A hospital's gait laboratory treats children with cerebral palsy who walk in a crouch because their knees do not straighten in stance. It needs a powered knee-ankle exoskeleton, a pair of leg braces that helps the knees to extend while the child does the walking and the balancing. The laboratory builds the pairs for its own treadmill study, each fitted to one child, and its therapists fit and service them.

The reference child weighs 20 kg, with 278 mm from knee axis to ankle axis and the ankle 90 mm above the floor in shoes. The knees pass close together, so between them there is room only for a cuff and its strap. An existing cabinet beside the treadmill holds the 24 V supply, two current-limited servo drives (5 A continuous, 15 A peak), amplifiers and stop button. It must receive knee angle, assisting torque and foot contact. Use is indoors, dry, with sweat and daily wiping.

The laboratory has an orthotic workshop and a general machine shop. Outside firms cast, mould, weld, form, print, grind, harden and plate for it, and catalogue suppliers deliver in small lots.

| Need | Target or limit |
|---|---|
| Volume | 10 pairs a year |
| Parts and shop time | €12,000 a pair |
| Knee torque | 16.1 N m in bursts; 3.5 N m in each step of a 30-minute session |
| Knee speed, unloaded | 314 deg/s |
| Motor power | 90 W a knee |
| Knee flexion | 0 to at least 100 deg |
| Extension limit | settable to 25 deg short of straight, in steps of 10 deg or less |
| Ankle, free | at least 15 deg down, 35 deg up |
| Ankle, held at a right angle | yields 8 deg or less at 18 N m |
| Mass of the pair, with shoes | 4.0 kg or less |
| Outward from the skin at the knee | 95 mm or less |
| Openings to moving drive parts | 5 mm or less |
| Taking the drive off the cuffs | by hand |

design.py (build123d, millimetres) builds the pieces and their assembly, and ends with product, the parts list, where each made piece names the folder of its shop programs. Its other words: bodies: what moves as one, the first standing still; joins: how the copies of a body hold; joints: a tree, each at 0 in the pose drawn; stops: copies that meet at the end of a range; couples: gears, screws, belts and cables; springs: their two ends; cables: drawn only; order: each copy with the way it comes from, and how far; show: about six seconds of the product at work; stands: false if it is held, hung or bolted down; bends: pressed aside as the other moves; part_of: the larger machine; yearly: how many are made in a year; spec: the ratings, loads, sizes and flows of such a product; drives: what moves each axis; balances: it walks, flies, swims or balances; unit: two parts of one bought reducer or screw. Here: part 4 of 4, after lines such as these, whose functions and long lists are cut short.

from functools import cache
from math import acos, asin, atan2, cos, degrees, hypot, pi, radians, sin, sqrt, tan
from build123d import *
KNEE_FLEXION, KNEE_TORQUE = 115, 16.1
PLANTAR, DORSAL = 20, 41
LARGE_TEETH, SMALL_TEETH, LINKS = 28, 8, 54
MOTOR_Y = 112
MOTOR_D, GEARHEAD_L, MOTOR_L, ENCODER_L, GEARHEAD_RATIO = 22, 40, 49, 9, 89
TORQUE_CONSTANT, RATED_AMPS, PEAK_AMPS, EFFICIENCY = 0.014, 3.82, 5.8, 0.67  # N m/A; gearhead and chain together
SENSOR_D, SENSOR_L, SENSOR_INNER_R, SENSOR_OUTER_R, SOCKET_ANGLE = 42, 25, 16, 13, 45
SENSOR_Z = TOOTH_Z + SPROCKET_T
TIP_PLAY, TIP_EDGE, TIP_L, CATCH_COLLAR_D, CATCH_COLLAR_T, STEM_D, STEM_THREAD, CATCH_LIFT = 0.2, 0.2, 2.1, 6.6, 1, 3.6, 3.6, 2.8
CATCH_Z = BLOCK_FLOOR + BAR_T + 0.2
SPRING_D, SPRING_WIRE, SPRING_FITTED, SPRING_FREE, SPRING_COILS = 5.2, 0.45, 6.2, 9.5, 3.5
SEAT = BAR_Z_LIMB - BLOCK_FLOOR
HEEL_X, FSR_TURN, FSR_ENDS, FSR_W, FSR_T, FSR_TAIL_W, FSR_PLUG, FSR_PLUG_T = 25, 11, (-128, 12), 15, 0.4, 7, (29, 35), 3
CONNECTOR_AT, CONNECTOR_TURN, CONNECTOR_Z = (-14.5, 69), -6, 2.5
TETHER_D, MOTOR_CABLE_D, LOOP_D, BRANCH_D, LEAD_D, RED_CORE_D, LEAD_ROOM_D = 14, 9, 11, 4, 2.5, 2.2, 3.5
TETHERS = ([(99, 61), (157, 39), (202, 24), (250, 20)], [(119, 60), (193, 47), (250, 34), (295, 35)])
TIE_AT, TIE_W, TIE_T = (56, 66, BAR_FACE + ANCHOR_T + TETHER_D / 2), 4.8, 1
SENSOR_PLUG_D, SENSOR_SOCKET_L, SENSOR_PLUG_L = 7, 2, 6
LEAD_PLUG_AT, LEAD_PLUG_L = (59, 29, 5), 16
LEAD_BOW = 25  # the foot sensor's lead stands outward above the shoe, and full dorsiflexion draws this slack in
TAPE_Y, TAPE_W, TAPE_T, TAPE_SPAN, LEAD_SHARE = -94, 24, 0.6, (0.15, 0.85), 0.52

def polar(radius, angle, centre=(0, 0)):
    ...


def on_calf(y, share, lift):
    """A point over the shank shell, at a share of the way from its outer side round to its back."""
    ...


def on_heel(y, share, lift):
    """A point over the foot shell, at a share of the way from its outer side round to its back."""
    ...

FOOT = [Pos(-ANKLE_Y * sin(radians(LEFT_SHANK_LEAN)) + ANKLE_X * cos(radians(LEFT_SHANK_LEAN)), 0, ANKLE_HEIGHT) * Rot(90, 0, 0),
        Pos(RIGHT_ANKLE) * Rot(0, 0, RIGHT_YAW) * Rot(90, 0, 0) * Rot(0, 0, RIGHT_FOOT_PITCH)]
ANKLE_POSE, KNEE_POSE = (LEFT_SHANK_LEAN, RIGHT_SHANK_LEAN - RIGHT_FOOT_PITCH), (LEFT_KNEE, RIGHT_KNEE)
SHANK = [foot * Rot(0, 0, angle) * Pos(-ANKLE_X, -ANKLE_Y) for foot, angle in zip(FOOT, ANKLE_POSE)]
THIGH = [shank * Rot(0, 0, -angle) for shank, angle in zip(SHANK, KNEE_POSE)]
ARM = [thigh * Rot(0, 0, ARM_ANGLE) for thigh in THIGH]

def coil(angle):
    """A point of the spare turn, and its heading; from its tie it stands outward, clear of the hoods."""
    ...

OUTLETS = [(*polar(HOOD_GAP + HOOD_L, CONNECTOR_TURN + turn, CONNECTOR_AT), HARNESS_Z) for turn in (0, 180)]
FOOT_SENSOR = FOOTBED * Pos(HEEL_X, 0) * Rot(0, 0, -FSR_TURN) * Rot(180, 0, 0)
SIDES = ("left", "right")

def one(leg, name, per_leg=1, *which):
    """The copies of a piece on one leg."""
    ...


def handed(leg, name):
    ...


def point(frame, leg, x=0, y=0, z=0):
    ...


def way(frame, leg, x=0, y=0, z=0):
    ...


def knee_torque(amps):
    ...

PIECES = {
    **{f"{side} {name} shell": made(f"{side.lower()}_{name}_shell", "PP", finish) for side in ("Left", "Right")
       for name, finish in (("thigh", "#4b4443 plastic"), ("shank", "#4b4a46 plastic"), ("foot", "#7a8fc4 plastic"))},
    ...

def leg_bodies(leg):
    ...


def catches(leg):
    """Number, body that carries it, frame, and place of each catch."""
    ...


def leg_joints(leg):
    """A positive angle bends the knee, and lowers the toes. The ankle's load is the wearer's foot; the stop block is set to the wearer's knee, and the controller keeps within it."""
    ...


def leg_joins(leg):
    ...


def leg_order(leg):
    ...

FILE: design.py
def leg_cables(leg):
    shank, foot = f"{SIDES[leg]} shank", f"{SIDES[leg]} foot"
    stop = lambda body, frame, place, heading: [body, point(frame, leg, *place), way(frame, leg, *heading)]
    on_thigh, on_shank, on_foot = (lambda place, heading, b=b, f=f: stop(b, f, place, heading) for b, f in (("thighs", THIGH), (shank, SHANK), (foot, FOOT)))
    along = lambda points: [(b, tuple(q - p for p, q in zip(a, c))) for a, b, c in zip([points[0], *points], points, [*points[1:], points[-1]])]
    outward = along([TIE_AT, *[(x, y, TIE_AT[2]) for x, y in TETHERS[leg]]])[1:]
    tether = [*[on_thigh(place, tuple(-v for v in heading)) for place, heading in outward[::-1]], on_thigh(TIE_AT, (-1, 0, 0))]
    forward = (*polar(1, CONNECTOR_TURN + 180), 0)
    loop = [on_thigh(OUTLETS[1], forward), on_thigh((-85, 77, -4), (-0.8, -0.1, -0.6)), on_thigh((-106, 67, -36), (-0.3, -0.35, -0.9)),
            stop("thighs", ARM, (MOTOR_D / 2, MOTOR_Y + 3, -GEARHEAD_L - MOTOR_L - 3), (-0.75, 0, -0.65))]
    branch = [*[on_thigh(*map(tuple, coil(k * pi / 4))) for k in range(9)],
              on_shank((*polar(SENSOR_D / 2 + SENSOR_SOCKET_L + SENSOR_PLUG_L, SOCKET_ANGLE), SENSOR_Z + SENSOR_L / 2), (*polar(1, SOCKET_ANGLE + 180), 0))]
    calf = [tuple(on_calf(y, share, LEAD_ROOM_D / 2 + 0.4 + slack)) for y, share, slack in (
        (TAPE_Y + TAPE_W / 2, LEAD_SHARE, 0.5), (TAPE_Y - TAPE_W / 2, LEAD_SHARE, 0), (-150, 0.38, 8), (-190, 0.2, 18), (-220, 0.1, LEAD_BOW), (-245, 0.05, LEAD_BOW))]
    plug = [on_thigh((45, 56, 5), (0.1, -1, 0)), *[on_thigh(tuple(Vector(LEAD_PLUG_AT) + (0, end * LEAD_PLUG_L / 2)), (0, -1, 0)) for end in (1, -1)]]
    hanging = lambda apart: [on_shank((54 - apart, -30, apart - 14), (0, -0.4, -1)), on_shank((55 - apart, -52, apart - 52), (-0.2, -1, 0))]
    taped = [on_shank(*spot) for spot in along(calf)]
    outside = [tuple(on_heel(y, share, LEAD_ROOM_D / 2 + 0.4)) for y, share in ((8, 0.4), (-10, 0.55), (-30, 0.75), (-50, 0.97))]
    heel = [on_foot(*spot) for spot in along([*outside, tuple((FOOT_SENSOR * Pos(sum(FSR_PLUG) / 2, 0, FSR_PLUG_T)).position)])]
    return [{"d": d, "finish": finish, "through": path} for d, finish, path in (
        (TETHER_D, "#2a2a2a fabric", tether), (MOTOR_CABLE_D, "#e2dccb plastic", [*tether, on_thigh(OUTLETS[0], forward)]), (LOOP_D, "#2a2a2a fabric", loop),
        (BRANCH_D, "black rubber", tether + branch), (LEAD_D, "black rubber", tether + plug + hanging(0) + taped + heel), (RED_CORE_D, "#d0281c plastic", tether + plug + hanging(LEAD_D) + taped + heel))]


STRIDE = [(0, 0, 18, -12, 0.5), (0, 0, -45, 12, 1), (44, -24, -30, 2, 0.7), (0, 0, 0, 0, 0.8)]

product = {
    "name": "Pediatric knee-ankle exoskeleton",
    "yearly": 10,
    "pieces": PIECES,
    "bodies": {"thighs": [], **leg_bodies(0), **leg_bodies(1)},  # the two braces are separate, and only the wearer's hips join their thighs
    "joins": leg_joins(0) + leg_joins(1),
    "joints": leg_joints(0) + leg_joints(1),
    "stops": [stop for leg, side in enumerate(SIDES) for stop in (
        {"joint": f"{side} knee", "at": -KNEE_POSE[leg], "between": [*one(leg, "Stop pin"), *handed(leg, "stop block")]},
        {"joint": f"{side} knee", "at": KNEE_FLEXION - KNEE_POSE[leg], "between": [*one(leg, "Stop buffer"), *handed(leg, "thigh bracket")]},
        {"joint": f"{side} ankle", "at": ANKLE_POSE[leg] - DORSAL, "between": [*handed(leg, "stirrup"), *one(leg, "Plunger", 2, 1)]},
        {"joint": f"{side} ankle", "at": ANKLE_POSE[leg] + PLANTAR, "between": [*handed(leg, "stirrup"), *one(leg, "Plunger", 2, 2)]})],
    "bends": [[*one(leg, "Stop buffer"), *handed(leg, "stop block")] for leg in (0, 1)],
    "couples": [couple for leg, side in enumerate(SIDES) for couple in (
        {"follows": f"{side} pinion", "drive": f"{side} knee", "between": [*one(leg, "Small sprocket"), *one(leg, "Large sprocket")], "belt": one(leg, "Chain")[0],
         "ratio": LARGE_TEETH / SMALL_TEETH},
        {"follows": f"{side} roller", "drive": f"{side} pinion", "between": [*one(leg, "Tensioner roller"), *one(leg, "Small sprocket")], "belt": one(leg, "Chain")[0], "crossed": True},
        {"follows": f"{side} rotor", "drive": f"{side} pinion", "ratio": GEARHEAD_RATIO, "between": [*one(leg, "Rotor"), *one(leg, "Output shaft")], "unit": True})],
    "springs": [{"copy": one(leg, "Catch spring", 4, k)[0], "from": [f"{side} catch {k}", point(frame, leg, x, y, SEAT + CATCH_Z + CATCH_COLLAR_T)],
                 "to": [on, point(frame, leg, x, y, SEAT + CATCH_Z + CATCH_COLLAR_T + SPRING_FITTED)]} for leg, side in enumerate(SIDES) for k, on, frame, x, y in catches(leg)],
    "drives": [{"joint": f"{side} knee", "by": [*one(leg, "Motor"), *one(leg, "Rotor")], "rated": knee_torque(RATED_AMPS), "peak": knee_torque(PEAK_AMPS), "speed": 314, "brake": False}
               for leg, side in enumerate(SIDES)],
    # The control box is a cabinet of its own; a braided sleeve gathers each leg's three cables into its tether, which is tied to the tether bracket.
    # Rail 24 V, 12 A, from the box's DC supply or its 22.2 V battery, through a 15 A fuse and the stop button, which cuts both servo drives.
    #   Knee motor, 3.82 A continuous and 5.8 A peak: a servo drive of 5 A continuous and 15 A peak for each; three phases of 0.75 mm2 in the motor cable
    #   and the loop, on two contacts each in the D connector. A 20 kg child is given 3.5 N m, which takes 1.2 A and leaves the motor's bare case safe to touch.
    #   A shunt regulator of 27 V and 10 W, on the drives' side of the stop button, takes what the motors feed back when the legs turn them.
    # Rail 5 V, 0.2 A, from the box's converter.
    #   Hall sensors, 5 wires, to the servo drive, and encoder, 4 wires, to the computer's counter: motor cable, D connector and loop.
    #   Foot sensor, 2 wires, to a voltage divider and an analogue input: the lead down the calf, with a plug behind the knee; from there to the tape its red core runs outside the sheath.
    # Rail 10 V, 0.06 A, from the bridge amplifiers.
    #   Torque sensor, 4 wires and a shield, to its amplifier: the 4 mm branch, with a plug at the sensor.
    # There is no brake and no fan.
    "cables": leg_cables(0) + leg_cables(1),
    "order": leg_order(0) + leg_order(1),
    "show": [{"move": dict(zip(("left knee", "left ankle", "right knee", "right ankle"), angles)), "seconds": seconds} for *angles, seconds in 2 * STRIDE],
    "stands": False,
    "part_of": "the child who wears it",
    "balances": True,  # it walks, but the balance is the child's
    "spec": {"grams": 3520,  # 1580 g a leg, and an estimate of 180 g a shoe
             "volts": 24, "watts": 180, "loads": [{"joint": f"{side} knee", "newton_metres": KNEE_TORQUE} for side in SIDES]},
}
